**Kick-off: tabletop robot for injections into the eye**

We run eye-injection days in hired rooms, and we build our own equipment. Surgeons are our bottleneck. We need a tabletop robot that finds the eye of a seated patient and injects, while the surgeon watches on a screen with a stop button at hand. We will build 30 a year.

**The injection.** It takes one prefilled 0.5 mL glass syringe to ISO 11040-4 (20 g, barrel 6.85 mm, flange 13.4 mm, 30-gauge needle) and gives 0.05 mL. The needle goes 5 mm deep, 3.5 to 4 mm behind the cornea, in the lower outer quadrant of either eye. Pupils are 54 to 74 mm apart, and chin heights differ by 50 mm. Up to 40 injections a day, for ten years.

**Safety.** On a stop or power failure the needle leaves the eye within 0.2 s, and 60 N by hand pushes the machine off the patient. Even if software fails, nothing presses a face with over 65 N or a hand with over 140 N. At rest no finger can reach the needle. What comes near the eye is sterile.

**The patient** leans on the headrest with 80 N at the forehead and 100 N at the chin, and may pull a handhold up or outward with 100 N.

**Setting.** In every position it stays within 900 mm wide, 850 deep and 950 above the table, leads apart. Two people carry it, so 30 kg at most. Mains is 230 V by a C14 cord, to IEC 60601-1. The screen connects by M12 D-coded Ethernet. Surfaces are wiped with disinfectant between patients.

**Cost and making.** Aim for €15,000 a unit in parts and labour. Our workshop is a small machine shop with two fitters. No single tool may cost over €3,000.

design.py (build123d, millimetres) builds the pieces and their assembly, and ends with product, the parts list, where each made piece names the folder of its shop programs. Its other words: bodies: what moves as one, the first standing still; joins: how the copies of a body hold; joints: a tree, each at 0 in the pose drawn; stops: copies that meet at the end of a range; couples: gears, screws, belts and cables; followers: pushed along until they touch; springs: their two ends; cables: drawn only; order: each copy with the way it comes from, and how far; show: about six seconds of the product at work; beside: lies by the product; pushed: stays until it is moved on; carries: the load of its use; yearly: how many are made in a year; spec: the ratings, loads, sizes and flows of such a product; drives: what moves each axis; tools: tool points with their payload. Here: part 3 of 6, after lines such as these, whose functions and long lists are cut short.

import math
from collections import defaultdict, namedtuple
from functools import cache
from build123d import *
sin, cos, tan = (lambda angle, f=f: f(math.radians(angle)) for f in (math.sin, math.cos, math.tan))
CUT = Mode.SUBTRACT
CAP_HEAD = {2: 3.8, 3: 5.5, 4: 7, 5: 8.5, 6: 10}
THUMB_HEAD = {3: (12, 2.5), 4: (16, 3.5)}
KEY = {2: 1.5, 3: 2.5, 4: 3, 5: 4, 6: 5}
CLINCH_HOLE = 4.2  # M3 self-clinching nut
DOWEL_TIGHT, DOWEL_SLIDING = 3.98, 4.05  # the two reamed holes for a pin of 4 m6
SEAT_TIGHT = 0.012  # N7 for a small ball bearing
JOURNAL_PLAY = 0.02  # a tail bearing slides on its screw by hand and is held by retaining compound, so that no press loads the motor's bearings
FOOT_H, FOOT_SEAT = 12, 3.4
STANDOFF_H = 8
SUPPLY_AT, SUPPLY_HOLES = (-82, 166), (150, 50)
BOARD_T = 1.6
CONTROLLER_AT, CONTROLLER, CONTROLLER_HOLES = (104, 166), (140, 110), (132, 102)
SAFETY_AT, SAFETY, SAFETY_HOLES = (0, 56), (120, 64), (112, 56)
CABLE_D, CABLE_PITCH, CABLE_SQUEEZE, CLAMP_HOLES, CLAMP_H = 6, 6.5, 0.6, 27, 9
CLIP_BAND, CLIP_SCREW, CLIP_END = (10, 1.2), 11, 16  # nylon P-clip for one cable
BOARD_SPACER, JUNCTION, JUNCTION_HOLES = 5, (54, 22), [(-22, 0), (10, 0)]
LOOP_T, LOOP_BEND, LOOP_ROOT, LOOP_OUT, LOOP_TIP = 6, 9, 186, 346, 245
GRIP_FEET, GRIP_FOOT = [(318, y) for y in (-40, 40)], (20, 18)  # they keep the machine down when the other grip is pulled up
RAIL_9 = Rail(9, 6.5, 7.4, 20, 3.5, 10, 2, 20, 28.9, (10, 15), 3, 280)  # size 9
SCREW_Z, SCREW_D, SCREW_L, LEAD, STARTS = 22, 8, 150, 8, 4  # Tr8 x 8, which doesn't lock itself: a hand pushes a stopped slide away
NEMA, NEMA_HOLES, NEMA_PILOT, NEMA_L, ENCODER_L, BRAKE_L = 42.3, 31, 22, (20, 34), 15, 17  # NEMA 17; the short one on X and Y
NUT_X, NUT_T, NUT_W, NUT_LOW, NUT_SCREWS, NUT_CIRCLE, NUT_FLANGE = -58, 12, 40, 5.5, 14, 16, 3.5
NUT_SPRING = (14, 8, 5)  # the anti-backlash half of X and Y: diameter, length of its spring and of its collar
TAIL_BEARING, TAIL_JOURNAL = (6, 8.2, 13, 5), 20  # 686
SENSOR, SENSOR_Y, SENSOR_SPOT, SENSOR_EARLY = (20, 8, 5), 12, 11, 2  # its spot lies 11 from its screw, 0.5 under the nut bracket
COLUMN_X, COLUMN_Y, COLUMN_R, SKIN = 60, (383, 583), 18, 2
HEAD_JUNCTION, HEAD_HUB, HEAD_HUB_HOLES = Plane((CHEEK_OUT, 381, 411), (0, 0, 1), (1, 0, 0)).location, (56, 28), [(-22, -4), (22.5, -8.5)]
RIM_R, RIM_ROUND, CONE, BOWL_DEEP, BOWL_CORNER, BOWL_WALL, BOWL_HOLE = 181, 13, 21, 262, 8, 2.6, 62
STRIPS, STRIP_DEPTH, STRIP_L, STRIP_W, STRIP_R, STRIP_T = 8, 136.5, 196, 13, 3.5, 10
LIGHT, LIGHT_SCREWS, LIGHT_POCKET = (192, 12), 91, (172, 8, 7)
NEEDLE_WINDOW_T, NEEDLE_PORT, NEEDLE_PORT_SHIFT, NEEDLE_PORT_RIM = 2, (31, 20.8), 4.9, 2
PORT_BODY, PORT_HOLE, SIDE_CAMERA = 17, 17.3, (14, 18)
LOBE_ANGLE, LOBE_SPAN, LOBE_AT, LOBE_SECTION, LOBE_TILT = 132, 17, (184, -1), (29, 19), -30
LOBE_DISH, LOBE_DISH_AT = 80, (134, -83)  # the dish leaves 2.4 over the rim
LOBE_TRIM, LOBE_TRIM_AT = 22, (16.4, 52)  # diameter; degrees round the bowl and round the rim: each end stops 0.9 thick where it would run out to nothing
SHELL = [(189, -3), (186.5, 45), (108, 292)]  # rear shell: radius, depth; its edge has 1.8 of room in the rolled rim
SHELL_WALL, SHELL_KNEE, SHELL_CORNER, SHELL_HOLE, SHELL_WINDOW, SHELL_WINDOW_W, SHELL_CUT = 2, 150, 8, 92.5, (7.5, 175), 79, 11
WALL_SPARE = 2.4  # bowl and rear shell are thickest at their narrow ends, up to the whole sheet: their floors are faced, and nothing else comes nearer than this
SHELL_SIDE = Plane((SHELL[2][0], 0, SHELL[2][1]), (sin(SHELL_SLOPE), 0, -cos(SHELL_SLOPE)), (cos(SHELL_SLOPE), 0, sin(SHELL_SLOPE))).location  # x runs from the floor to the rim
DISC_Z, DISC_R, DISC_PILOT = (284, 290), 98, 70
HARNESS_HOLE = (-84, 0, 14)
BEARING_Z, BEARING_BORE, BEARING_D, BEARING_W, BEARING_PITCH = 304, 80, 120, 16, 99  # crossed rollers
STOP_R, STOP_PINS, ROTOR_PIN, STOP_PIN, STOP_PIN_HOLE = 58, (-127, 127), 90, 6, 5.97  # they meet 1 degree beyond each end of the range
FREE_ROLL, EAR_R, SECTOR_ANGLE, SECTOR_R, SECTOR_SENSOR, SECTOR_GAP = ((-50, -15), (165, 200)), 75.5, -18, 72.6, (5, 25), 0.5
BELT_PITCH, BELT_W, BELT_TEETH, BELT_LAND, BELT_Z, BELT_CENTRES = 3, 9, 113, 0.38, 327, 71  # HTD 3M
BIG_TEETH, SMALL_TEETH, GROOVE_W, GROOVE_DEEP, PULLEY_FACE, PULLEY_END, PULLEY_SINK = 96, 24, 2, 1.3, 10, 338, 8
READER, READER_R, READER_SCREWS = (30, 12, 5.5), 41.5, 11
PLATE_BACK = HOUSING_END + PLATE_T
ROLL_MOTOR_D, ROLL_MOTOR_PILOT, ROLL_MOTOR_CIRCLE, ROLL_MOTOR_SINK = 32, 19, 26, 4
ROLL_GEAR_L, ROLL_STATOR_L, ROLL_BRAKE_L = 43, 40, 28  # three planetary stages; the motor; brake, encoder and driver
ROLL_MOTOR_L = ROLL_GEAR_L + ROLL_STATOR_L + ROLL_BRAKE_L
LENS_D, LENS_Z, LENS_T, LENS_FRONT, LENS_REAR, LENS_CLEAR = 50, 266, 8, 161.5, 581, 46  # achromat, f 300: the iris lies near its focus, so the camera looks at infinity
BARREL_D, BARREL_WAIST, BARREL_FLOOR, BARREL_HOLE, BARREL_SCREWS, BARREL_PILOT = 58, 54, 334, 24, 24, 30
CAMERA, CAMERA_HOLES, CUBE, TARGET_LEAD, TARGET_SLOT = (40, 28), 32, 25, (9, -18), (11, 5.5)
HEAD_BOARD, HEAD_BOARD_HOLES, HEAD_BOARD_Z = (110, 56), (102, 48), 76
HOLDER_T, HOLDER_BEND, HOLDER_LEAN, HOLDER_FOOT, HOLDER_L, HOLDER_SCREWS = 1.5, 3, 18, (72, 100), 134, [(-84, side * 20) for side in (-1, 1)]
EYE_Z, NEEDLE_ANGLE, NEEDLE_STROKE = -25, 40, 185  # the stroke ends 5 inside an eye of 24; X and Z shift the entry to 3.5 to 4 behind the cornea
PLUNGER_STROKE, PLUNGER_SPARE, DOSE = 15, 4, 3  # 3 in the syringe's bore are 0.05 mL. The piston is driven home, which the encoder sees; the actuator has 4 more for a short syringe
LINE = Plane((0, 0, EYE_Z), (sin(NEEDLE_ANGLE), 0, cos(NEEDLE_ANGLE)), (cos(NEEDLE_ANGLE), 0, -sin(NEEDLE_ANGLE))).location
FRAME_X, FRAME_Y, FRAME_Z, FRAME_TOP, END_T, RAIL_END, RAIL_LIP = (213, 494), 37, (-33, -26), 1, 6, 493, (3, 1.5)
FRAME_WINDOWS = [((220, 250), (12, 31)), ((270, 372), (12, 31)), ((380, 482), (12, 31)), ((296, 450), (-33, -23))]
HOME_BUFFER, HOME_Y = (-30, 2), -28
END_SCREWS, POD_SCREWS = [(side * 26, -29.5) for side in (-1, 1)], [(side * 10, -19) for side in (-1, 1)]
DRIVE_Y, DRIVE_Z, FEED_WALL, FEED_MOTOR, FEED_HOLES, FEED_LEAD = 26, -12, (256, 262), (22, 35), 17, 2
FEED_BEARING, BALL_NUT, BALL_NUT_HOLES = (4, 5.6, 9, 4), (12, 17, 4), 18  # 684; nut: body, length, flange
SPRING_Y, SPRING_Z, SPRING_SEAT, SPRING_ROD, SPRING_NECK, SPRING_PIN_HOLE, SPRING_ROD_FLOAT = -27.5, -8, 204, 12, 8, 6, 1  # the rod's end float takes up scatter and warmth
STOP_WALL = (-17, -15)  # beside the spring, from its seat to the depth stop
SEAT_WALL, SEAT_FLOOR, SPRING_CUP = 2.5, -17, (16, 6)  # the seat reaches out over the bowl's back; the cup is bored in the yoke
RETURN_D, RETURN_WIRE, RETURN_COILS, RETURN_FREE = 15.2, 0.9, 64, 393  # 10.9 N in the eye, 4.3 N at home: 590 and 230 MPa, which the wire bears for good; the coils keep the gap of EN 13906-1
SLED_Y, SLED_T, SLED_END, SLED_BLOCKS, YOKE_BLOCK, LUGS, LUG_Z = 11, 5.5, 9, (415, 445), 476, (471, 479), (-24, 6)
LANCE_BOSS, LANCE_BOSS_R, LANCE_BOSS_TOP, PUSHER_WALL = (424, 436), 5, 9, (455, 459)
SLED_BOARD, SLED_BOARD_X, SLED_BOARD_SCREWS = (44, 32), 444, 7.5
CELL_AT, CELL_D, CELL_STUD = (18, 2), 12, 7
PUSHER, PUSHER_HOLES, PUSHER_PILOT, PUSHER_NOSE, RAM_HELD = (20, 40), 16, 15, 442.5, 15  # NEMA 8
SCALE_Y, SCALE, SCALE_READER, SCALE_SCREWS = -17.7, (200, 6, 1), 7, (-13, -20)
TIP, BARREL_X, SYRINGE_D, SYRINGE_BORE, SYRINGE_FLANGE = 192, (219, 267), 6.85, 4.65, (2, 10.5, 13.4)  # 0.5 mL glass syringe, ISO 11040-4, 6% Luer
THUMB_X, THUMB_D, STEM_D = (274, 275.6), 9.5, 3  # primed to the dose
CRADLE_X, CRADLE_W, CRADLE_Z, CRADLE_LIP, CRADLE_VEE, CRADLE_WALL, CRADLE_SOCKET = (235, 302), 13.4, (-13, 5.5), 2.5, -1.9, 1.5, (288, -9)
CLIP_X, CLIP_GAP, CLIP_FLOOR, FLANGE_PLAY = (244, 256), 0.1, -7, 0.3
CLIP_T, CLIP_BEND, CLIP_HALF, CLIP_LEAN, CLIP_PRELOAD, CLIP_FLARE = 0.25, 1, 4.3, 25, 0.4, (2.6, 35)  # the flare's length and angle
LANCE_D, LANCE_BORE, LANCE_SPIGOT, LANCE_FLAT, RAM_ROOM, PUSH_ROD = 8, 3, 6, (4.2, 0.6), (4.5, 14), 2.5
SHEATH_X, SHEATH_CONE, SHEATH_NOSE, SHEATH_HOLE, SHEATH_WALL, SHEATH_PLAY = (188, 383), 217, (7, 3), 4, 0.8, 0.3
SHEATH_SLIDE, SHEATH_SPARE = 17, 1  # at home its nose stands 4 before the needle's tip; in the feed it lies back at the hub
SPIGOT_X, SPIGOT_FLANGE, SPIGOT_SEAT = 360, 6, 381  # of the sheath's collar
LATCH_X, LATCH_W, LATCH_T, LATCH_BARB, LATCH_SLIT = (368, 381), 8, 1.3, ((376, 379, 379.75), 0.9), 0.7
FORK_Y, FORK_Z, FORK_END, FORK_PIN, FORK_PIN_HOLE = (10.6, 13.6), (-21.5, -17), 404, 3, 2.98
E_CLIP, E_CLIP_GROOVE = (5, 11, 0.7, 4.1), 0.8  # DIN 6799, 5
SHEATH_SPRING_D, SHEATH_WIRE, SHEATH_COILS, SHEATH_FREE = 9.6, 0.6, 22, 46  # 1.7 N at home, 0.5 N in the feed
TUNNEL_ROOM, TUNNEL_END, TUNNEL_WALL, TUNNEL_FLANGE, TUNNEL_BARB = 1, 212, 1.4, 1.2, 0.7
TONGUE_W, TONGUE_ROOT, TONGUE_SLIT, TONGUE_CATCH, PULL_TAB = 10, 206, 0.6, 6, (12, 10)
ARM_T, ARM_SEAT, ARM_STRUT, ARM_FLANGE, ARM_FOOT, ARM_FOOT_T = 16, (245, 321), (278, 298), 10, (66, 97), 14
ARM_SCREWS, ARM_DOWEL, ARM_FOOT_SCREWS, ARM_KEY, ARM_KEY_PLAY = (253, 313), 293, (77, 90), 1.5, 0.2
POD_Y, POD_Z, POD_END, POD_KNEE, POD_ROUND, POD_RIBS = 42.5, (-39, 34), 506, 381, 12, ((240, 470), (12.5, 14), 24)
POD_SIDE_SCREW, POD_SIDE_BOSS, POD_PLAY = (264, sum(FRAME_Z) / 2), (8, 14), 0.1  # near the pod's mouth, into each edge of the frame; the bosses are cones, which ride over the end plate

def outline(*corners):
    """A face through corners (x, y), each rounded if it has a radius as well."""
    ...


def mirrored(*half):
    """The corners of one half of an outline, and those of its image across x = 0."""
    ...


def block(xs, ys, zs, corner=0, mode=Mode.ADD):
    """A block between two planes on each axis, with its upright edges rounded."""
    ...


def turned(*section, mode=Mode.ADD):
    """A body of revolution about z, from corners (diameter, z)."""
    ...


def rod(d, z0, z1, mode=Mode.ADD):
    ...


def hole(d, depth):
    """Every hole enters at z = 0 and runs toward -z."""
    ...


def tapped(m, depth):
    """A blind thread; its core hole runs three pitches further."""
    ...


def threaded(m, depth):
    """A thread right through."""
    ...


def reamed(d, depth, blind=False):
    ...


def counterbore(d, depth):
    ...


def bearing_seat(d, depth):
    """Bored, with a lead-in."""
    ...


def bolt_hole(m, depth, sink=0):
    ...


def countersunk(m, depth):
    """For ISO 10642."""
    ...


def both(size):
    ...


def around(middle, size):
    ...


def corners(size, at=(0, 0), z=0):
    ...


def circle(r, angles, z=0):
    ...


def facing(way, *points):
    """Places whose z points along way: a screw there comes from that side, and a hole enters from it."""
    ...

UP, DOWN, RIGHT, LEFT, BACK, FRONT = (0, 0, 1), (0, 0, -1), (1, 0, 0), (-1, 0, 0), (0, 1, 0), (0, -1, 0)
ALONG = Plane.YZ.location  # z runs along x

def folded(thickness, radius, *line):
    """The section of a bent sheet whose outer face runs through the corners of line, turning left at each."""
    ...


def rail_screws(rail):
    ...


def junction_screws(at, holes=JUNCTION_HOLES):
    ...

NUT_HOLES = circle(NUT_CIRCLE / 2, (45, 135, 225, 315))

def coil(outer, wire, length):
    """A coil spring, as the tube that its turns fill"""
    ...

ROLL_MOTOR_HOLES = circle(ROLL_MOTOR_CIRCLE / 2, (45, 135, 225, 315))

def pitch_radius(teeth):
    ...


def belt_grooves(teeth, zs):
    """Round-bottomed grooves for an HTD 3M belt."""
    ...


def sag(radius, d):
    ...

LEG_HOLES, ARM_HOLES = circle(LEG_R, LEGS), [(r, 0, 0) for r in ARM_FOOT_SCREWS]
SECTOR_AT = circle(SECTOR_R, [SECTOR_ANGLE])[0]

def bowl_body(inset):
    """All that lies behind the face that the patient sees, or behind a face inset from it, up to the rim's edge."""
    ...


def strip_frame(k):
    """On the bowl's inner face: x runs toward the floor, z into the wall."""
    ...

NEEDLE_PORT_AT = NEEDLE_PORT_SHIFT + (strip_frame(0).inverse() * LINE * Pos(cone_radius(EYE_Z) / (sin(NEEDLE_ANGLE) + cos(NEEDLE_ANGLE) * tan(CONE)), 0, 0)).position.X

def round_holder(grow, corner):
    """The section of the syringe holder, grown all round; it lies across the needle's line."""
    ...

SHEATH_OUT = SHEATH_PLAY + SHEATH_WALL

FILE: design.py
@cache
def make_needle_sleeve():
    """A sealed, sterile lining of the port, in which the sheath's nose waits. Two tongues click behind the window; its tab draws it out for each patient, with 5 N"""
    port, bore = LINE.inverse() * strip_frame(0) * Pos(NEEDLE_PORT_AT, 0, 0), SHEATH_OUT + TUNNEL_ROOM
    rear, length, heel, side = Plane.YZ.offset(TUNNEL_END), 2 * NEEDLE_PORT[0], NEEDLE_WINDOW_T - 0.1, CRADLE_W / 2 + bore + TUNNEL_WALL
    end, tongue_z = NEEDLE_PORT[0] / 2 + NEEDLE_PORT_RIM, (port * Pos(0, 0, heel + 2 * TUNNEL_BARB)).position.Z
    with BuildPart() as sleeve:
        with BuildSketch(rear):
            add(round_holder(bore + TUNNEL_WALL, 1 + TUNNEL_WALL))
        extrude(amount=-length)
        split(bisect_by=Plane(port))
        with BuildSketch(Plane(port * ALONG)):  # a barb on each side wall
            add(outline(*mirrored((side, heel), (side + TUNNEL_BARB, heel + TUNNEL_BARB), (side, heel + 4 * TUNNEL_BARB))))
        extrude(amount=TONGUE_CATCH / 2, both=True)
        with BuildPart(mode=CUT):  # slits round each barb
            block((TONGUE_ROOT - length, TONGUE_ROOT), both(2 * side), around(tongue_z, TONGUE_W + 2 * TONGUE_SLIT))
            with BuildPart(mode=CUT):
                block((TONGUE_ROOT - length, TONGUE_ROOT), both(2 * side), around(tongue_z, TONGUE_W))
                split(bisect_by=Plane(port).offset(TONGUE_SLIT))
        with Locations(port):
            block(*[both(size / 2 + NEEDLE_PORT_RIM) for size in NEEDLE_PORT], (-TUNNEL_FLANGE, 0), STRIP_R)
            block((end - TUNNEL_WALL, end), both(PULL_TAB[0] / 2), (-PULL_TAB[1], 0))
            with Locations(*facing(BACK, (end - TUNNEL_WALL / 2, 0, -PULL_TAB[1]))):  # a bead for the fingers
                rod(2 * TUNNEL_WALL, *both(PULL_TAB[0] / 2))
        with BuildSketch(rear):
            add(round_holder(bore, 1))
        extrude(amount=-length, mode=CUT)
    return sleeve.part


@cache
def make_rim_lobe():
    """The rounded, dished flap that sits astride the rim."""
    steps = (-1, -0.96, -0.86, -0.68, -0.38, 0, 0.38, 0.68, 0.86, 0.96, 1)
    with BuildPart() as lobe:
        for t in steps:
            size = max(1 - abs(t) ** 3, 0.02) ** 0.45
            with BuildSketch(Plane(Rot(0, 0, t * LOBE_SPAN) * Plane.XZ.location)):
                with Locations(LOBE_AT):
                    Ellipse(LOBE_SECTION[0] * size, LOBE_SECTION[1] * size, rotation=LOBE_TILT)
        loft()
        with Locations((0, 0, LOBE_DISH_AT[1])):
            Torus(LOBE_DISH_AT[0], LOBE_DISH, rotation=(0, 0, 180), mode=CUT)
        add(bowl_body(0), mode=CUT)
        turn, slope = LOBE_TRIM_AT
        with Locations(*[Rot(0, 0, angle) * Location((RIM_R, 0, 0), (0, -90 - slope, 0)) for angle in both(turn)]):
            rod(LOBE_TRIM, RIM_ROUND / 2, 2 * RIM_ROUND, CUT)
    return lobe.part


@cache
def shell_body(inset):
    """The rear shell's outer shape, or what lies inset within it."""
    (rim, front), (knee, middle), (floor, back) = SHELL
    slope = (knee - floor) / (back - middle)
    step = inset * math.hypot(1, slope)
    with BuildPart() as body:
        with BuildSketch(Plane.XZ):
            add(outline((0, front), (rim - inset, front), (knee - inset, middle - (step - inset) / slope, SHELL_KNEE - inset),
                        (floor - step + inset * slope, back - inset, SHELL_CORNER - inset), (0, back - inset)))
        revolve(axis=Axis.Z)
    return body.part


def shell_window():
    with BuildSketch() as face:
        with Locations((sum(SHELL_WINDOW) / 2, 0)):
            RectangleRounded(SHELL_WINDOW[1] - SHELL_WINDOW[0], SHELL_WINDOW_W, 6)
    return face.sketch


@cache
def make_rear_shell():
    with BuildPart() as shell:
        add(shell_body(0))
        add(shell_body(SHELL_WALL), mode=CUT)
        with BuildSketch(Plane(SHELL_SIDE)):  # for the injector
            add(shell_window())
        extrude(amount=SHELL_CUT, both=True, mode=CUT)
        with Locations((0, 0, SHELL[2][1])):
            hole(SHELL_HOLE, SHELL_WALL)
            with Locations(*LEG_HOLES):
                bolt_hole(4, SHELL_WALL)
            with Locations(*ARM_HOLES):  # the heads bear on the disc, not on plastic
                hole(9, SHELL_WALL)
            with Locations(*circle(STOP_R, [ROTOR_PIN])):
                hole(STOP_PIN + 2, SHELL_WALL)
            with Locations(SECTOR_AT):
                hole(10, SHELL_WALL)
            with Locations(HARNESS_HOLE[:2]):
                hole(HARNESS_HOLE[2], SHELL_WALL)
    return shell.part


HOLDER_LEG = Plane((-HOLDER_FOOT[1], 0, DISC_Z[0]), (-sin(HOLDER_LEAN), 0, -cos(HOLDER_LEAN)), (cos(HOLDER_LEAN), 0, -sin(HOLDER_LEAN))).location  # z = 0 is its outer face


@cache
def make_board_holder():
    """Carries the head board between bowl and rear shell, across from the injector"""
    tip = (HOLDER_LEG * Pos(HOLDER_L, 0, 0)).position
    with BuildPart() as holder:
        with BuildSketch(Plane.XZ):
            add(folded(HOLDER_T, HOLDER_BEND, (-HOLDER_FOOT[0], DISC_Z[0]), (-HOLDER_FOOT[1], DISC_Z[0]), (tip.X, tip.Z)))
        extrude(amount=HEAD_BOARD[1] / 2, both=True)
        with Locations(*[(x, y, DISC_Z[0]) for x, y in HOLDER_SCREWS]):
            bolt_hole(3, HOLDER_T)
        with Locations((*HARNESS_HOLE[:2], DISC_Z[0])):
            hole(HARNESS_HOLE[2], HOLDER_T)
        with Locations(*[HOLDER_LEG * Pos(x, y, HOLDER_T) for x, y, _ in corners(HEAD_BOARD_HOLES, (HEAD_BOARD_Z, 0))]):
            hole(CLINCH_HOLE, HOLDER_T)
    return holder.part


# ================================================================ injector
def on_line(x, z):
    """A point beside the needle's line, as radius and depth."""
    point = (LINE * Pos(x, 0, z)).position
    return point.X, point.Z


@cache
def make_injector_arm():
    seat, under, foot, sole = FRAME_Z[0], FRAME_Z[0] - ARM_FLANGE, DISC_Z[0] - ARM_FOOT_T, DISC_Z[0] + ARM_KEY
    knee = on_line(ARM_STRUT[0], 0)[0] - (foot - on_line(ARM_STRUT[0], 0)[1]) / tan(NEEDLE_ANGLE)
    heel = on_line(ARM_STRUT[1], 0)[1] + (on_line(ARM_STRUT[1], 0)[0] - ARM_FOOT[1]) * tan(NEEDLE_ANGLE)
    with BuildPart() as arm:
        with BuildSketch(Plane.XZ):
            add(outline((ARM_FOOT[0], sole), (ARM_FOOT[1], sole), (ARM_FOOT[1], heel), (*on_line(ARM_STRUT[1], under), 5), (*on_line(ARM_SEAT[1], under), 1),
                        on_line(ARM_SEAT[1], seat), on_line(ARM_SEAT[0], seat), (*on_line(ARM_SEAT[0], under), 1), (*on_line(ARM_STRUT[0], under), 5), (knee, foot, 8), (ARM_FOOT[0], foot, 2)))
        extrude(amount=ARM_T / 2, both=True)
        with Locations(*[(r, 0, sole) for r in ARM_FOOT_SCREWS]):
            tapped(4, 9)
        with Locations(*[LINE * Pos(x, 0, seat) for x in ARM_SCREWS]):
            bolt_hole(4, ARM_FLANGE)
        with Locations(LINE * Pos(ARM_DOWEL, 0, seat)):
            reamed(DOWEL_TIGHT, 6, blind=True)
    return arm.part


RAIL_MIDDLE = RAIL_END - RAIL_9.length / 2
DEPTH_STOP, SPRING_NOSE, SPRING_END = LUGS[0] - NEEDLE_STROKE, SPRING_SEAT - SEAT_WALL, LUGS[0] + SPRING_CUP[1]
FORK_PIN_AT = (FORK_END + FORK_PIN / 2, -sum(FORK_Y) / 2)
HOME_SENSOR = Pos(LUGS[1] - SENSOR_EARLY - SENSOR_SPOT, HOME_Y, FRAME_Z[1])


def pod_sides(half):
    x, z = POD_SIDE_SCREW
    return [at for side in (-1, 1) for at in facing((0, side, 0), (x, side * half, z))]


@cache
def make_injector_frame():
    """Bed of the needle feed; the face of its spring pocket is the hard depth stop."""
    low, bed = FRAME_Z
    with BuildPart() as frame:
        block(FRAME_X, both(FRAME_Y), FRAME_Z)
        block(FEED_WALL, (DRIVE_Y - 11, FRAME_Y), (bed, FRAME_TOP))
        block((FRAME_X[0], DEPTH_STOP), (-FRAME_Y, STOP_WALL[1]), (bed, FRAME_TOP))
        block(FRAME_X, (RAIL_9.w / 2, RAIL_9.w / 2 + RAIL_LIP[0]), (bed, bed + RAIL_LIP[1]))  # the rail lies against it
        with BuildSketch(Plane.XY.offset(SEAT_FLOOR)):
            add(outline((FRAME_X[0], -FRAME_Y), (FRAME_X[0], STOP_WALL[1]), (SPRING_NOSE, STOP_WALL[1], 5), (SPRING_NOSE, -FRAME_Y)))
        extrude(amount=FRAME_TOP - SEAT_FLOOR)
        block((SPRING_SEAT, DEPTH_STOP + 5), (-FRAME_Y - 5, STOP_WALL[0]), (SEAT_FLOOR, FRAME_TOP), 3.25, CUT)
        block((FRAME_X[0] - 5, DEPTH_STOP + 5), (-FRAME_Y - 5, STOP_WALL[0] - 2), (bed, SEAT_FLOOR), mode=CUT)  # spares the roll drive its weight
        for xs, ys in FRAME_WINDOWS:
            block(xs, ys, FRAME_Z, 4.5, CUT)
        with Locations(*[(RAIL_MIDDLE + x, 0, bed) for x in rail_screws(RAIL_9)], HOME_SENSOR):
            threaded(3, bed - low)
        with Locations(*[(x, 0, bed) for x in ARM_SCREWS]):
            threaded(4, bed - low)
        with Locations((ARM_DOWEL, 0, bed)):
            reamed(DOWEL_SLIDING, bed - low)
        with Locations((*FORK_PIN_AT, bed)):
            reamed(FORK_PIN_HOLE, bed - low)
        with Locations(*facing(LEFT, (FEED_WALL[0], DRIVE_Y, DRIVE_Z))):
            hole(8, FEED_WALL[1] - FEED_WALL[0])
        with Locations(*facing(LEFT, *[(FEED_WALL[0], DRIVE_Y, z) for z in around(DRIVE_Z, FEED_HOLES)])):
            bolt_hole(2, FEED_WALL[1] - FEED_WALL[0])
        with Locations(*facing(LEFT, (SPRING_NOSE, SPRING_Y, SPRING_Z))):
            hole(SPRING_PIN_HOLE, SEAT_WALL)
        with Locations(*facing(RIGHT, *[(FRAME_X[1], y, z) for y, z in END_SCREWS]), *pod_sides(FRAME_Y)):
            tapped(3, 8)
    return frame.part


END_PLATE = Pos(FRAME_X[1], 0, 0) * ALONG


@cache
def make_end_plate():
    _, _, outer, width = FEED_BEARING
    with BuildPart() as plate:
        block(both(FRAME_Y), (FRAME_Z[0] - 1, LUG_Z[1]), (0, END_T), 6)
        block(both(SLED_Y + 1), both(SLED_Y + 1), (0, END_T), 3.25, CUT)  # for the plunger motor
        with Locations((DRIVE_Y, DRIVE_Z, END_T)):
            hole(7, END_T)
            bearing_seat(outer - SEAT_TIGHT, width)
        with Locations((SPRING_Y, SPRING_Z, END_T)):
            hole(SPRING_PIN_HOLE, END_T)
        with Locations(*[(x, y, END_T) for x, y in END_SCREWS]):
            countersunk(3, END_T)
        with Locations(*[(x, y, END_T) for x, y in POD_SCREWS]):
            threaded(3, END_T)
        with Locations((*HOME_BUFFER, END_T)):
            threaded(4, END_T)
    return plate.part


SPRING_ROD_L, SPRING_PIN, SPRING_NECK_AT = FRAME_X[1] - SPRING_SEAT - SPRING_ROD_FLOAT, SPRING_PIN_HOLE - 0.1, LUGS[1] - SPRING_SEAT - 2
SPRING_ROD_FRONT = [(SPRING_PIN - 1, -4), (SPRING_PIN, -3.5), (SPRING_PIN, 0), (SPRING_ROD, 0)]
SPRING_ROD_REAR = [(SPRING_PIN - 1, SPRING_ROD_L + 5), (SPRING_PIN, SPRING_ROD_L + 4.5), (SPRING_PIN, SPRING_ROD_L), (SPRING_NECK, SPRING_ROD_L),
                   (SPRING_NECK, SPRING_NECK_AT), (SPRING_ROD, SPRING_NECK_AT - (SPRING_ROD - SPRING_NECK) / 2)]


@cache
def make_spring_rod():
    """Guides the return spring; its pins are caught between frame and end plate, and its neck passes the buffer."""
    with BuildPart() as bar:
        turned((0, SPRING_ROD_FRONT[0][1]), *SPRING_ROD_FRONT, *SPRING_ROD_REAR[::-1], (0, SPRING_ROD_REAR[0][1]))
    return bar.part


@cache
def make_return_spring():
    return coil(RETURN_D, RETURN_WIRE, SPRING_END - SPRING_SEAT)


SLED_Z = FRAME_Z[1] + RAIL_9.top


SLED_TOP = SLED_Z + SLED_T
LANCE_SCREW, HOLDER_SCREW = sum(LANCE_BOSS) / 2, (CRADLE_SOCKET[0] + CRADLE_X[1]) / 2
SLED_BOARD_SEAT, SLED_BOARD_HOLES = Pos(SLED_BOARD_X, 0, LANCE_BOSS_TOP), [(LANCE_SCREW - SLED_BOARD_X, y) for y in both(SLED_BOARD_SCREWS)]


def block_holes(*blocks):
    return [at for x in blocks for at in corners(RAIL_9.holes, (x, 0), SLED_TOP)]


@cache
def make_needle_carriage():
    """Rides on two blocks, which take every side load of the lance. Only the load cell joins it to the yoke."""
    wall = PUSHER_WALL[1] - PUSHER_WALL[0]
    with BuildPart() as carriage:
        block((SLED_BLOCKS[0] - SLED_END, PUSHER_WALL[1]), both(SLED_Y), (SLED_Z, SLED_TOP))
        block(LANCE_BOSS, both(SLED_Y), (SLED_TOP, LANCE_BOSS_TOP), LANCE_BOSS_R)
        block(PUSHER_WALL, both(SLED_Y), (SLED_TOP, SLED_Y))
        block(PUSHER_WALL, (SLED_Y, CELL_AT[0] + CELL_D / 2), (CELL_AT[1] - CELL_D / 2, SLED_Y))
        with Locations(*block_holes(*SLED_BLOCKS)):
            countersunk(3, SLED_T)
        with Locations(*facing(LEFT, (LANCE_BOSS[0], 0, 0))):
            reamed(LANCE_D + 0.05, LANCE_BOSS[1] - LANCE_BOSS[0])
        with Locations((LANCE_SCREW, 0, LANCE_BOSS_TOP)):
            threaded(4, LANCE_BOSS_TOP - LANCE_D / 4)
        with Locations(*junction_screws(SLED_BOARD_SEAT, SLED_BOARD_HOLES)):
            tapped(3, 7)
        with Locations(Pos(PUSHER_WALL[1], 0, 0) * ALONG):
            hole(PUSHER_PILOT + 0.1, wall)
            with Locations(*corners((PUSHER_HOLES, PUSHER_HOLES))):
                bolt_hole(2, wall)
            with Locations(CELL_AT):
                bolt_hole(3, wall)
    return carriage.part


@cache
def make_needle_yoke():
    """Ball nut and return spring work against each other on this piece, which has a block of its own."""
    reach, lug, (front, rear) = FRAME_Y, LUGS[1] - LUGS[0], around(YOKE_BLOCK, 2 * SLED_END)
    with BuildPart() as yoke:
        with BuildSketch(Plane.XY.offset(SLED_Z)):
            half = [(front, SLED_Y), (LUGS[0], SLED_Y, 3.25), (LUGS[0], reach), (LUGS[1], reach), (LUGS[1], SLED_Y, 3.25), (rear, SLED_Y)]
            add(outline(*[(x, -y, *r) for x, y, *r in half], *half[::-1]))
        extrude(amount=SLED_T)
        for side, top in ((-1, LUG_Z[1]), (1, CELL_AT[1] + CELL_D / 2)):
            block(LUGS, (side * (SLED_Y + 3.25), side * reach), (LUG_Z[0], top))
        block(LUGS, (-reach, HOME_Y + SENSOR[1] / 2 + 1.5), (LUG_Z[0], FRAME_Z[1] + SENSOR[2] + 0.5), mode=CUT)  # the home sensor sees this face
        with Locations(*block_holes(YOKE_BLOCK)):
            countersunk(3, SLED_T)
        with Locations(Pos(LUGS[1], 0, 0) * ALONG):
            with Locations((DRIVE_Y, DRIVE_Z)):
                hole(BALL_NUT[0] + 0.1, lug)
            with Locations(CELL_AT, *[(DRIVE_Y, z) for z in around(DRIVE_Z, BALL_NUT_HOLES)]):
                threaded(3, lug)
            with Locations((SPRING_Y, SPRING_Z)):
                hole(SPRING_ROD + 0.5, lug)
            with Locations(*[(SCALE_Y, z) for z in SCALE_SCREWS]):
                threaded(2, lug)
        with Locations(*facing(LEFT, (LUGS[0], SPRING_Y, SPRING_Z))):
            counterbore(*SPRING_CUP)
    return yoke.part


LANCE_L, SPIGOT_L = LANCE_BOSS[1] - CRADLE_X[1], CRADLE_X[1] - CRADLE_SOCKET[0]
LANCE_NOSE = [(LANCE_SPIGOT - 1, -SPIGOT_L), (LANCE_SPIGOT - 0.03, 0.5 - SPIGOT_L), (LANCE_SPIGOT - 0.03, 0), (LANCE_D, 0)]
E_CLIP_X = SPIGOT_X - SHEATH_SPARE  # its rear face, on which the sheath's spring stands
LANCE_GROOVE = [E_CLIP_X - E_CLIP[2] - CRADLE_X[1] + z for z in (0, E_CLIP_GROOVE)]


@cache
def make_lance():
    """A tube from the carriage to the syringe holder; the push rod runs in it. A screw bears on each of its two flats, which clock and locate both ends."""
    width, depth = LANCE_FLAT
    with BuildPart() as lance:
        turned((LANCE_BORE, -SPIGOT_L), *LANCE_NOSE, (LANCE_D, LANCE_L - 0.5), (LANCE_D - 1, LANCE_L), (LANCE_BORE, LANCE_L))
        for x, radius in ((HOLDER_SCREW, -LANCE_SPIGOT / 2), (LANCE_SCREW, LANCE_D / 2)):
            block(both(LANCE_D), around(radius, 2 * depth), around(x - CRADLE_X[1], width), mode=CUT)
        turned(*[(E_CLIP[0], z) for z in LANCE_GROOVE], *[(LANCE_D, z) for z in LANCE_GROOVE[::-1]], mode=CUT)
        turned((0, LANCE_L), (RAM_ROOM[0], LANCE_L), (RAM_ROOM[0], LANCE_L - RAM_ROOM[1]), (0, LANCE_L - RAM_ROOM[1] - 0.3 * RAM_ROOM[0]), mode=CUT)
    return lance.part


PUSH_THREAD = 5
PUSH_TIP = THUMB_X[1] + PLUNGER_STROKE - DOSE
PUSH_L = PUSHER_NOSE + PUSH_THREAD - PUSH_TIP


@cache
def make_push_rod():
    """Its flat end runs up to the syringe's thumb rest, wherever that stands."""
    with BuildPart() as bar:
        rod(PUSH_ROD, 0, PUSH_L)
    return bar.part


FLANGE_SLOT = (BARREL_X[1] - SYRINGE_FLANGE[0], BARREL_X[1] + FLANGE_PLAY)  # the flange lies on its front wall, which takes the push rod's thrust
VEES, VEE_Z = ((CRADLE_X[0], CLIP_X[0] - CLIP_GAP), (CLIP_X[1] + CLIP_GAP, FLANGE_SLOT[0])), -SYRINGE_D / 2 / sin(45)
CLIP_AT = Pos(sum(CLIP_X) / 2, 0, CLIP_FLOOR)


@cache
def make_syringe_holder():
    """It is sterilised and loaded off the robot, then pushed on the lance. The barrel lies in two vees; the flange enters its slot only with a flat down."""
    (front, rear), (low, top), floor = CRADLE_X, CRADLE_Z, -SYRINGE_FLANGE[1] / 2 - 0.25
    wide, clip = both(CRADLE_W), (VEES[0][1], VEES[1][0])
    with BuildPart() as holder:
        block(CRADLE_X, both(CRADLE_W / 2), (low, CRADLE_LIP))
        block((CRADLE_SOCKET[0], rear), both(CRADLE_W / 2), CRADLE_Z)
        block((CRADLE_SOCKET[0] - 1, rear), wide, (low, CRADLE_SOCKET[1]), mode=CUT)  # for the thumb screw's head
        block((FLANGE_SLOT[0], CRADLE_SOCKET[0]), both(CRADLE_W / 2 - CRADLE_WALL), (floor, top), 1.6, CUT)
        block(FLANGE_SLOT, wide, (floor, top), mode=CUT)
        for xs in VEES:  # low, so that fingers reach the barrel
            block(xs, wide, (CRADLE_VEE, top), mode=CUT)
        with BuildSketch(Plane.YZ.offset(front)):
            add(outline((0, VEE_Z), (CRADLE_VEE - VEE_Z, CRADLE_VEE), (VEE_Z - CRADLE_VEE, CRADLE_VEE)))
        extrude(amount=FLANGE_SLOT[0] - front, mode=CUT)
        block(clip, wide, (CLIP_FLOOR, top), mode=CUT)
        with Locations(CLIP_AT):
            threaded(2, CLIP_FLOOR - low)
        with Locations(*facing(RIGHT, (rear, 0, 0))):
            reamed(LANCE_SPIGOT, SPIGOT_L)
        with Locations(*facing(DOWN, (HOLDER_SCREW, 0, CRADLE_SOCKET[1]))):
            threaded(3, -CRADLE_SOCKET[1] - LANCE_SPIGOT / 3)
    return holder.part


@cache
def make_syringe_clip():
    """Drawn as it stands free. The barrel spreads each leg by the preload, so that they press it into the vees with 5 N; it clicks in with 9."""
    touch, low = SYRINGE_D / 2 - CLIP_PRELOAD + CLIP_T / 2, CLIP_FLOOR + CLIP_T / 2
    knee = Vector(CLIP_HALF, (touch - CLIP_HALF * cos(CLIP_LEAN)) / sin(CLIP_LEAN))
    waist = Vector(touch, CLIP_BEND + CLIP_T).rotate(Axis.Z, CLIP_LEAN)
    tip = waist + Vector(0, CLIP_FLARE[0]).rotate(Axis.Z, -CLIP_FLARE[1])
    with BuildPart() as clip:
        with BuildSketch(Plane.YZ.offset(CLIP_X[0])):
            with BuildLine():
                FilletPolyline(*mirrored(*[(at.X, at.Y) for at in (tip, waist, knee)], (CLIP_HALF, low)), radius=CLIP_BEND + CLIP_T / 2)
            trace(line_width=CLIP_T)
        extrude(amount=CLIP_X[1] - CLIP_X[0])
        with Locations(CLIP_AT * Pos(0, 0, CLIP_T)):
            bolt_hole(2, CLIP_T)
    return clip.part


@cache
def make_needle_sheath():
    """Sterile and used once. It covers syringe, holder and all of the lance that ever leaves the port, and goes on through the sleeve with the lance run out."""
    (nose, rear), (width, corner), ((start, _, catch), _) = SHEATH_X, SHEATH_NOSE, LATCH_BARB
    with BuildPart() as sheath:
        for inset, front, mode in ((0, nose, Mode.ADD), (SHEATH_WALL, nose + 1, CUT)):
            with BuildSketch(Plane.YZ.offset(front)):
                RectangleRounded(width - 2 * inset, width - 2 * inset, corner - inset)
            for x in (SHEATH_CONE, rear):
                with BuildSketch(Plane.YZ.offset(x)):
                    add(round_holder(SHEATH_OUT - inset, SHEATH_WALL + 0.5 - inset))
            loft(ruled=True, mode=mode)
        with Locations(*facing(LEFT, (nose, 0, 0))):
            hole(SHEATH_HOLE, 2)
        block((start - 0.5, catch - 0.2), both(LATCH_W / 2 + SHEATH_PLAY), (CRADLE_Z[0] - SHEATH_OUT, CRADLE_Z[0]), mode=CUT)  # for the latch
    return sheath.part

@cache
def make_sheath_collar():
    """Slides on the lance and plugs the sheath, which its latch lets go at a pull of a few newtons. Its spring draws it back against the carriage, which bares the needle.
    Its fork straddles the front block, and meets a pin in the frame 17 before home: the needle withdraws into the sheath, which no finger can push back."""
    flange, low, ((start, peak, catch), barb) = (SHEATH_X[1], SHEATH_X[1] + SPIGOT_FLANGE), CRADLE_Z[0], LATCH_BARB
    with BuildPart() as collar:
        with BuildSketch(Plane.YZ.offset(SPIGOT_X)):
            add(round_holder(0, 0.5))
        extrude(amount=flange[0] - SPIGOT_X)
        chamfer(collar.edges().group_by(Axis.X)[0], 0.4)
        with BuildSketch(Plane.YZ.offset(flange[0])):
            add(round_holder(SHEATH_OUT, SHEATH_WALL + 0.5))
            add(outline(*mirrored((FORK_Y[0], low - SHEATH_OUT), (FORK_Y[0], FORK_Z[0]), (FORK_Y[1], FORK_Z[0]), (FORK_Y[1], low + 4), (CRADLE_W / 2, 0))))
        extrude(amount=SPIGOT_FLANGE)
        for side in (-1, 1):
            block((flange[1], FORK_END), [side * y for y in FORK_Y], FORK_Z)
        block((LATCH_X[0], LATCH_X[1] + LATCH_SLIT), both(LATCH_W / 2 + LATCH_SLIT), (low, low + LATCH_T + 2 * LATCH_SLIT), mode=CUT)
        with BuildSketch(Plane.XZ):
            add(outline((LATCH_X[0], low), (start, low), (peak, low - barb), (catch, low), (LATCH_X[1], low), (LATCH_X[1], low + LATCH_T), (LATCH_X[0], low + LATCH_T)))
        extrude(amount=LATCH_W / 2, both=True)
        with Locations(*facing(LEFT, (SPIGOT_X, 0, 0))):
            hole(LANCE_D + 0.4, flange[1] - SPIGOT_X)
            counterbore(SHEATH_SPRING_D + 0.4, SPIGOT_SEAT - SPIGOT_X)
        block((SPIGOT_X, SPIGOT_SEAT), both(LANCE_SPIGOT / 2), (0, CRADLE_Z[1]), mode=CUT)  # no wall is left over the spring
    return collar.part


@cache
def make_sheath_spring():
    return coil(SHEATH_SPRING_D, SHEATH_WIRE, SPIGOT_SEAT - E_CLIP_X)


def pod_body(inset):
    low, high = POD_Z[0] + inset, POD_Z[1] - inset
    back = on_line(POD_KNEE, POD_Z[0])[1] - 1 - inset
    knee = (back - on_line(0, low)[1]) / cos(NEEDLE_ANGLE)
    with BuildPart() as body:
        with BuildSketch(Plane.XZ):
            add(outline((DISC_R - 40, back), (on_line(knee, low)[0], back, 30 + inset), (*on_line(POD_END - inset, low), POD_ROUND + 0.5 - inset),
                        (*on_line(POD_END - inset, high), 30 - inset), on_line(120, high)))
        extrude(amount=POD_Y - inset, both=True)
        fillet([edge for edge in body.edges() if abs(edge.center().Y) > POD_Y - inset - 0.1 and edge.center().X > DISC_R], POD_ROUND - 6 - inset)
    return body.part


@cache
def make_injector_pod():
    """Covers the needle feed. It is screwed to the end plate and, near its mouth, to both edges of the frame."""
    end, reach, (tip, root) = FRAME_X[1] + END_T, POD_Y - FRAME_Y - POD_PLAY, POD_SIDE_BOSS
    with BuildPart() as pod:
        add(pod_body(0))
        add(pod_body(SKIN), mode=CUT)
        add(shell_body(-WALL_SPARE - 0.6), mode=CUT)
        length, (inner, outer), edge = POD_RIBS
        with Locations(LINE):  # the flat cables roll between two ribs
            for side in (-1, 1):
                block(length, (side * inner, side * outer), (edge, POD_Z[1] - 1))
        with Locations(*[LINE * at for at in facing(RIGHT, *[(POD_END, y, z) for y, z in POD_SCREWS])]):
            rod(10, -1, end - POD_END)
            countersunk(3, POD_END - end)
        with Locations(*[LINE * at for at in pod_sides(POD_Y)]):
            turned((0, -1), (root, -1), (root, -SKIN), (tip, -reach), (0, -reach))
            countersunk(3, reach)
    return pod.part


# ================================================================ circuit boards
def board(size, holes, screw=3):
    with BuildPart() as bare:
        block(both(size[0] / 2), both(size[1] / 2), (0, BOARD_T))
        with Locations(*[(x, y, BOARD_T) for x, y, *_ in holes]):
            hole(screw + 0.2, BOARD_T)
    return bare.part


@cache
def make_motion_controller():
    return board(CONTROLLER, corners(CONTROLLER_HOLES))


@cache
def make_safety_board():
    return board(SAFETY, corners(SAFETY_HOLES))


@cache
def make_head_board():
    return board(HEAD_BOARD, corners(HEAD_BOARD_HOLES))


@cache
def make_slide_junction():
    return board(JUNCTION, JUNCTION_HOLES)


@cache
def make_head_junction():
    return board(HEAD_HUB, HEAD_HUB_HOLES)


@cache
def make_carriage_board():
    return board(SLED_BOARD, SLED_BOARD_HOLES)


@cache
def make_light_board():
    return board(LIGHT, [(x, 0) for x in both(LIGHT_SCREWS)], 2)


# ================================================================ standard parts
def socket(across, z, depth):
    with BuildSketch(Plane.XY.offset(z)) as key:
        RegularPolygon(across / 2, 6, major_radius=False)
    extrude(key.sketch, amount=-depth, mode=CUT)


def shank(m, length):
    """Corners from a screw's tip up to its full diameter."""
    return (0, -length), (0.77 * m, -length), (m, 0.12 * m - length)


@cache
def make_cap_screw(m, length):  # ISO 4762
    with BuildPart() as screw:
        turned(*shank(m, length), (m, 0), (CAP_HEAD[m], 0), (CAP_HEAD[m], 0.9 * m), (CAP_HEAD[m] - 0.2 * m, m), (0, m))
        socket(KEY[m], m, 0.55 * m)
    return screw.part


@cache
def make_button_screw(m, length):  # ISO 7380
    with BuildPart() as screw:
        turned(*shank(m, length), (m, 0), (1.9 * m, 0), (1.9 * m, 0.08 * m), (1.72 * m, 0.22 * m), (1.3 * m, 0.43 * m), (0.78 * m, 0.55 * m), (0, 0.55 * m))
        socket(0.63 * m, 0.55 * m, 0.33 * m)
    return screw.part


@cache
def make_countersunk_screw(m, length):  # ISO 10642
    with BuildPart() as screw:
        turned(*shank(m, length), (m, -0.62 * m), (2.24 * m, 0), (0, 0))
        socket(0.63 * m, 0, 0.44 * m)
    return screw.part


@cache
def make_set_screw(m, length):  # ISO 4026
    with BuildPart() as screw:
        turned(*shank(m, length), (m, 0), (0, 0))
        socket(m / 2, 0, 0.39 * m)
    return screw.part


def hexagon(across, zs):
    with BuildSketch(Plane.XY.offset(zs[0])) as flats:
        RegularPolygon(across / 2, 6, major_radius=False)
    extrude(flats.sketch, amount=zs[1] - zs[0])


@cache
def make_nut(m, across, height):  # ISO 4032
    with BuildPart() as nut:
        hexagon(across, (0, height))
        rod(m, 0, height, CUT)
    return nut.part


@cache
def make_thumb_screw(m, length):  # DIN 653
    d, height = THUMB_HEAD[m]
    with BuildPart() as screw:
        turned(*shank(m, length), (m, 0), (d - 0.8, 0), (d, 0.4), (d, height - 0.4), (d - 0.8, height), (0, height))
        with PolarLocations(d / 2, 3 * d):  # knurl
            Box(0.6, 0.6, 2 * height, rotation=(0, 0, 45), mode=CUT)
    return screw.part


@cache
def make_o_ring(bore, cord):
    with BuildPart() as ring:
        Torus((bore + cord) / 2, cord / 2)
    return ring.part


@cache
def make_lock_nut():  # ISO 10511 M4
    with BuildPart() as nut:
        add(make_nut(4, 7, 3.2))
        turned((4, 3.2), (6.6, 3.2), (5.6, 5), (4, 5))
    return nut.part


@cache
def make_ring(bore, d, z0, z1):
    """A washer, spacer, threaded insert, magnet or bearing ring."""
    with BuildPart() as ring:
        turned((bore, z0), (d, z0), (d, z1), (bore, z1))
    return ring.part


@cache
def make_dowel(d, length):  # ISO 2338
    with BuildPart() as pin:
        rod(d, 0, length)
        chamfer(pin.edges().filter_by(GeomType.CIRCLE), d / 10)
    return pin.part


@cache
def make_e_clip():  # DIN 6799
    bore, d, thickness, mouth_w = E_CLIP
    with BuildPart() as clip:
        add(make_ring(bore, d, 0, thickness))
        block((0, d), both(mouth_w / 2), (0, thickness), mode=CUT)
    return clip.part


@cache
def make_p_clip():
    """Drawn closed; the cable runs along y."""
    width, band = CLIP_BAND
    with BuildPart() as clip:
        block((0, CLIP_END), both(width / 2), (0, 2 * band))
        with Locations(*facing(BACK, (0, 0, CABLE_D / 2 + band))):
            rod(CABLE_D + 2 * band, *both(width / 2))
            rod(CABLE_D, *both(width / 2), CUT)
        with Locations((CLIP_SCREW, 0, 2 * band)):
            hole(4.4, 2 * band)
    return clip.part


@cache
def make_clinch_nut():
    with BuildPart() as nut:
        turned((3, -0.9), (CLINCH_HOLE, -0.9), (CLINCH_HOLE, 0), (6.3, 0), (6.3, 1.5), (3, 1.5))
    return nut.part


@cache
def make_standoff():
    with BuildPart() as standoff:
        hexagon(5.5, (0, STANDOFF_H))
        turned(*shank(3, 6), (3, 0), (0, 0))
        rod(3, STANDOFF_H - 6, STANDOFF_H, CUT)
    return standoff.part


@cache
def make_foot():
    with BuildPart() as foot:
        turned((5.3, 0), (25, 0), (21.4, 1.2 - FOOT_H), (19, -FOOT_H), (11, -FOOT_H), (11, -FOOT_SEAT), (5.3, -FOOT_SEAT))
    return foot.part


@cache
def make_grip_foot():
    """Stands under a grip loop, level with the other feet."""
    with BuildPart() as foot:
        turned((0, 0), (GRIP_FOOT[0], 0), (GRIP_FOOT[1], LOOP_T - FOOT_H), (0, LOOP_T - FOOT_H))
    return foot.part


# ================================================================ bought drives and guides
def rail_section(rail, play=0):
    w, waist, h = rail.w / 2 + play, rail.waist / 2 + play, rail.h
    return outline(*mirrored((w, -play), (w, 0.45 * h), (waist, 0.58 * h), (waist, 0.68 * h), (w, 0.8 * h), (w, h + play)))


@cache
def make_rail(rail):
    with BuildPart() as bar:
        with BuildSketch(Plane.YZ):
            add(rail_section(rail))
        extrude(amount=rail.length / 2, both=True)
        with Locations(*[(x, 0, rail.h) for x in rail_screws(rail)]):
            hole(3.5, rail.h)
            hole(6, rail.sink)
    return bar.part


@cache
def make_rail_block(rail):
    with BuildPart() as carriage:
        block(both(0.32 * rail.block_l), both(rail.block_w / 2), (rail.gap, rail.top))
        block(both(rail.block_l / 2), both(rail.block_w / 2 - 0.4), (rail.gap, rail.top - 0.5))  # end caps with wipers
        with BuildSketch(Plane.YZ):
            add(rail_section(rail, 0.05))
        extrude(amount=rail.block_l, both=True, mode=CUT)
        with Locations(*corners(rail.holes, z=rail.top)):
            hole(3, rail.deep)
    return carriage.part


def motor_plug(brake):
    return -NEMA_L[brake] - BRAKE_L * brake - ENCODER_L / 2


@cache
def make_slide_motor(brake):
    """A stepper with an encoder, and on Z a power-off brake before it; the leads plug in at +x."""
    length = NEMA_L[brake]
    rear = -length - BRAKE_L * brake
    with BuildPart() as motor:
        block(both(NEMA / 2), both(NEMA / 2), (-length, 0))
        chamfer(motor.edges().filter_by(Axis.Z), 4.5)
        rod(NEMA_PILOT, 0, 2)
        if brake:
            rod(30, rear, -length)
        block(both(19), both(19), (rear - ENCODER_L, rear), 8)
        with Locations((0, 0, motor_plug(brake))):
            block((18, 23), both(8), both(3))
        with Locations((0, 0, 2)):
            hole(SCREW_D + 0.1, 30)
        with Locations(*corners((NEMA_HOLES, NEMA_HOLES))):
            hole(3, 4.5)
    return motor.part


@cache
def make_lead_screw():
    """Its end is turned to a sliding fit in the tail bearing."""
    with BuildPart() as screw:
        rod(SCREW_D, -27.9, SCREW_L - TAIL_JOURNAL)
        rod(TAIL_BEARING[0] - JOURNAL_PLAY, 0, SCREW_L)
        chamfer(screw.edges().group_by(Axis.Z)[-1], 0.5)
    return screw.part


@cache
def make_lead_nut(sprung):
    """On X and Y a spring presses a second half away from the flange, and takes up the play. On Z the head's weight does, from 45 of lift up."""
    d, spring, collar = NUT_SPRING
    seat = -NUT_FLANGE - spring
    with BuildPart() as nut:
        turned((SCREW_D, -NUT_FLANGE), (22, -NUT_FLANGE), (22, 0), (10.2, 0), (10.2, 10), (SCREW_D, 10))
        if sprung:
            turned((SCREW_D, seat - collar), (d, seat - collar), (d, seat), (d - 2, seat), (d - 2, -NUT_FLANGE), (SCREW_D, -NUT_FLANGE))
        with Locations(*NUT_HOLES):
            hole(3, NUT_FLANGE)
    return nut.part


@cache
def make_buffer(length):
    with BuildPart() as buffer:
        turned(*shank(4, 10), (4, 0), (10, 0), (10, length - 1), (8, length), (0, length))
    return buffer.part


@cache
def make_limit_sensor():
    """Senses upward, near its +x end."""
    length, width, height = SENSOR
    with BuildPart() as sensor:
        block((-5, length - 5), both(width / 2), (0, height), 1)
        with Locations((0, 0, height)):
            countersunk(3, height)
    return sensor.part


@cache
def make_sector_sensor():
    """Senses at z = 0."""
    with BuildPart() as sensor:
        rod(SECTOR_SENSOR[0], -SECTOR_SENSOR[1], 0)
    return sensor.part


def roller_track():
    return BEARING_PITCH, 4.3, BEARING_W / 2


@cache
def make_roll_bearing_outer():
    d, half, middle = roller_track()
    with BuildPart() as ring:
        turned((d + 0.5, 0), (BEARING_D - 1.6, 0), (BEARING_D, 0.8), (BEARING_D, BEARING_W - 0.8), (BEARING_D - 1.6, BEARING_W), (d + 0.5, BEARING_W),
               (d + 0.5, middle + half), (d + 0.5 + 2 * half, middle), (d + 0.5, middle - half))
    return ring.part


@cache
def make_roll_bearing_inner():
    """The row of crossed rollers is the ridge on this ring"""
    d, half, middle = roller_track()
    with BuildPart() as ring:
        turned((BEARING_BORE, 0.8), (BEARING_BORE + 1.6, 0), (d - 0.5, 0), (d - 0.5, middle - half), (d + 0.3, middle - half), (d + 0.3 + 2 * half, middle), (d + 0.3, middle + half),
               (d - 0.5, middle + half), (d - 0.5, BEARING_W), (BEARING_BORE + 1.6, BEARING_W), (BEARING_BORE, BEARING_W - 0.8))
    return ring.part


@cache
def make_roll_motor():
    """Planetary gear, brushless motor, brake, encoder and driver, one behind the other."""
    gear, brake = -ROLL_GEAR_L, -ROLL_GEAR_L - ROLL_STATOR_L
    with BuildPart() as motor:
        turned((0, -ROLL_MOTOR_L), (ROLL_MOTOR_D - 2, -ROLL_MOTOR_L), (ROLL_MOTOR_D, 1 - ROLL_MOTOR_L), (ROLL_MOTOR_D, brake), (ROLL_MOTOR_D - 2, brake), (ROLL_MOTOR_D - 2, gear), (ROLL_MOTOR_D, gear),
               (ROLL_MOTOR_D, 0), (ROLL_MOTOR_PILOT, 0), (ROLL_MOTOR_PILOT, 2), (8.1, 2), (8.1, -12), (0, -12))
        with Locations(*ROLL_MOTOR_HOLES):
            hole(3, 5)
    return motor.part


SMALL_HUB, SMALL_FLANGE = 7.5, 1.2
SMALL_Z = PLATE_BACK - ROLL_MOTOR_SINK - BELT_Z - PULLEY_FACE / 2 - 0.15 - SMALL_FLANGE - SMALL_HUB


@cache
def make_roll_shaft():
    with BuildPart() as shaft:
        rod(8, -11.9, 25)
        block((3.5, 5), both(4), (6, 25), mode=CUT)  # the flat for the set screw
    return shaft.part


@cache
def make_motor_pulley():
    d, face = 2 * (pitch_radius(SMALL_TEETH) - BELT_LAND), (SMALL_HUB + SMALL_FLANGE, SMALL_HUB + SMALL_FLANGE + PULLEY_FACE + 0.3)
    with BuildPart() as pulley:
        turned((8, 0), (16, 0), (16, SMALL_HUB), (26, SMALL_HUB), (26, face[0]), (d, face[0]), (d, face[1]), (26, face[1]), (26, face[1] + SMALL_FLANGE), (8, face[1] + SMALL_FLANGE))
        with Locations(Rot(0, 0, 180 / SMALL_TEETH)):
            belt_grooves(SMALL_TEETH, face)
        with Locations(*facing(RIGHT, (8, 0, SMALL_HUB / 2))):
            hole(4, 8)
    return pulley.part


@cache
def make_belt():
    """Round the large pulley at the origin and the small one at -y."""
    big, small = pitch_radius(BIG_TEETH), pitch_radius(SMALL_TEETH)
    lean = math.asin((big - small) / BELT_CENTRES)
    wrap, run = big * (math.pi / 2 + lean), BELT_CENTRES * math.cos(lean)

    def point(along, out):
        side, along = math.copysign(1, along), abs(along)
        if along < wrap + run:
            turn, on = min(along, wrap) / big, max(along - wrap, 0)
            return side * ((big + out) * math.sin(turn) + on * math.cos(turn)), (big + out) * math.cos(turn) - on * math.sin(turn)
        turn = wrap / big + (along - wrap - run) / small
        return side * (small + out) * math.sin(turn), (small + out) * math.cos(turn) - BELT_CENTRES

    tooth = [(-0.95, 0), (-0.5, 1.1), (0.5, 1.1), (0.95, 0)]
    half, back = BELT_TEETH * BELT_PITCH / 2, 0.8
    with BuildPart() as belt:
        with BuildSketch():
            with BuildLine():
                ThreePointArc(point(-wrap, back), point(0, back), point(wrap, back))
                ThreePointArc(point(-wrap - run, back), point(half, back), point(wrap + run, back))
                for side in (-1, 1):
                    Line(point(side * wrap, back), point(side * (wrap + run), back))
            make_face()
            Polygon(*[point(k * BELT_PITCH + along, 0.02 - BELT_LAND - deep) for k in range(-(BELT_TEETH // 2), BELT_TEETH // 2 + 1) for along, deep in tooth], align=None, mode=CUT)
        extrude(amount=BELT_W / 2, both=True)
    return belt.part


@cache
def make_roll_reader():
    length, width, height = READER
    with BuildPart() as reader:
        block(both(length / 2), both(width / 2), (-height, 0), 2)
        with Locations(*[(x, 0) for x in both(READER_SCREWS)]):
            hole(2, 4)
    return reader.part


@cache
def make_feed_motor():
    d, length = FEED_MOTOR
    with BuildPart() as motor:
        turned((0, -length), (d, -length), (d, 0), (7.9, 0), (7.9, 1.5), (6.1, 1.5), (6.1, -10), (0, -10))
        with Locations(*[(0, y) for y in both(FEED_HOLES / 2)]):
            hole(2, 4.5)
    return motor.part


BALL_SCREW_L = FRAME_X[1] - FEED_WALL[0]


@cache
def make_ball_screw():
    journal, end = FEED_BEARING[0] - JOURNAL_PLAY, BALL_SCREW_L + END_T
    with BuildPart() as screw:
        turned((0, -9.9), (6, -9.9), (6, BALL_SCREW_L), (journal, BALL_SCREW_L), (journal, end - 0.4), (journal - 0.8, end), (0, end))
    return screw.part


@cache
def make_ball_nut():
    body, length, flange = BALL_NUT
    with BuildPart() as nut:
        rod(24, 0, flange)
        block(both(8), both(12), (0, flange), mode=Mode.INTERSECT)
        rod(body, flange - length, 0)
        rod(6.05, flange - length, flange, CUT)
        with Locations(*[(0, y, flange) for y in both(BALL_NUT_HOLES / 2)]):
            bolt_hole(3, flange)
    return nut.part


PUSHER_SLEEVE, RAM_L = PUSHER_WALL[1] - PUSHER_NOSE - 1.5, PLUNGER_STROKE + PLUNGER_SPARE + RAM_HELD


@cache
def make_plunger_motor():
    """A captive linear stepper with encoder and home sensor."""
    side, length = PUSHER
    with BuildPart() as motor:
        block(both(side / 2), both(side / 2), (-length, 0), 1.5)
        turned((0, 0), (PUSHER_PILOT, 0), (PUSHER_PILOT, 1.5), (9, 1.5), (9, PUSHER_SLEEVE), (0, PUSHER_SLEEVE))
        with Locations((0, 0, PUSHER_SLEEVE)):
            hole(4.1, RAM_L - 1.4)
        with Locations(*corners((PUSHER_HOLES, PUSHER_HOLES))):
            hole(2, 3)
    return motor.part


@cache
def make_plunger_ram():
    with BuildPart() as ram:
        rod(4, -RAM_L, 0)
        hole(PUSH_ROD, PUSH_THREAD + 1)
    return ram.part


@cache
def make_load_cell():
    """An M3 stud at each end."""
    length = LUGS[0] - PUSHER_WALL[1]
    with BuildPart() as cell:
        rod(CELL_D, 0, length)
        chamfer(cell.edges().filter_by(GeomType.CIRCLE), 1)
        rod(3, -CELL_STUD, length + CELL_STUD)
    return cell.part


@cache
def make_scale():
    length, width, height = SCALE
    with BuildPart() as strip:
        block((-length, 0), both(width / 2), (0, height))
    return strip.part


@cache
def make_scale_reader():
    with BuildPart() as reader:
        block(both(3.3), (FRAME_Z[1] + SCALE[2] + 0.3, SCALE_SCREWS[0] + 3), (0, SCALE_READER), 0.5)
        with Locations(*[(0, y, SCALE_READER) for y in SCALE_SCREWS]):
            bolt_hole(2, SCALE_READER)
    return reader.part


@cache
def make_syringe():
    """Needle, Luer hub and glass barrel; z counts from the eye's centre."""
    front, rear = BARREL_X
    thick, narrow, wide = SYRINGE_FLANGE
    with BuildPart() as syringe:
        turned((0, TIP), (0.3, TIP + 1), (0.3, TIP + 13), (2, TIP + 13), (4, TIP + 17), (6, front - 1), (SYRINGE_D, front), (SYRINGE_D, rear), (SYRINGE_BORE, rear), (SYRINGE_BORE, front + 2), (0, front + 1))
        with BuildSketch(Plane.XY.offset(rear)):
            Circle(wide / 2)
            Rectangle(2 * wide, narrow, mode=Mode.INTERSECT)
            Circle(SYRINGE_BORE / 2, mode=CUT)
        extrude(amount=-thick)
    return syringe.part


@cache
def make_syringe_plunger():
    front, piston = BARREL_X[0] + 2 + DOSE, SYRINGE_BORE - 0.05
    with BuildPart() as plunger:
        turned((0, front), (piston, front), (piston, front + 6), (STEM_D, front + 6), (STEM_D, THUMB_X[0]), (THUMB_D, THUMB_X[0]), (THUMB_D, THUMB_X[1]), (0, THUMB_X[1]))
    return plunger.part


# ================================================================ bought optics and electrics
@cache
def make_lens():
    with BuildPart() as lens:
        with BuildSketch(Plane.XZ):
            with BuildLine():
                front = ThreePointArc(*[(d / 2, sag(LENS_FRONT, d)) for d in (0, LENS_D / 2, LENS_D)])
                rear = ThreePointArc(*[(d / 2, LENS_T - sag(LENS_REAR, d)) for d in (0, LENS_D / 2, LENS_D)])
                for end in (0, 1):
                    Line(front @ end, rear @ end)
            make_face()
        revolve(axis=Axis.Z)
    return lens.part


@cache
def make_beam_splitter():
    with BuildPart() as cube:
        block(both(CUBE / 2), both(CUBE / 2), (-CUBE, 0))
    return cube.part


@cache
def make_fixation_target():
    with BuildPart() as target:
        block(both(7), (-5, 0), both(7), 1)
    return target.part


@cache
def make_camera():
    side, length = CAMERA
    with BuildPart() as camera:
        block(both(side / 2), both(side / 2), (0, length), 3)
        rod(BARREL_HOLE - 2, -18, 0)  # its lens
        block((6, 16), (-side / 2 - 4, -side / 2), (10, 18))  # plug
        with Locations(*facing(DOWN, *corners((CAMERA_HOLES, CAMERA_HOLES)))):
            hole(3, 5)
    return camera.part


@cache
def make_side_camera():
    d, length = SIDE_CAMERA
    with BuildPart() as camera:
        turned((0, -1), (8, -0.6), (10, 0), (d, 0), (d, length), (0, length))
    return camera.part


SUPPLY = (215, 115, 30)
TERMINALS = [(SUPPLY[0] / 2 - 8.5, 9.5 * k - 49.75) for k in range(9)]  # L, N, earth, three minus, three plus


@cache
def make_power_supply():
    length, width, height = SUPPLY
    with BuildPart() as supply:
        block((-length / 2, length / 2 - 17), both(width / 2), (0, height))
        block(both(length / 2), both(width / 2), (0, 1.5))
        block((length / 2 - 17, length / 2 - 2), (-55.25, 31.75), (0, height - 13))
        with Locations(*TERMINALS):
            rod(6.6, height - 13, height - 10.5)
            block(both(7.5), (4, 5.5), (0, height - 5))
        with GridLocations(14, 50, 12, 2):  # vents
            block((-11, -6), both(20), (height - 1, height), mode=CUT)
        with Locations(*facing(DOWN, *corners(SUPPLY_HOLES))):
            hole(4, 4)
    return supply.part
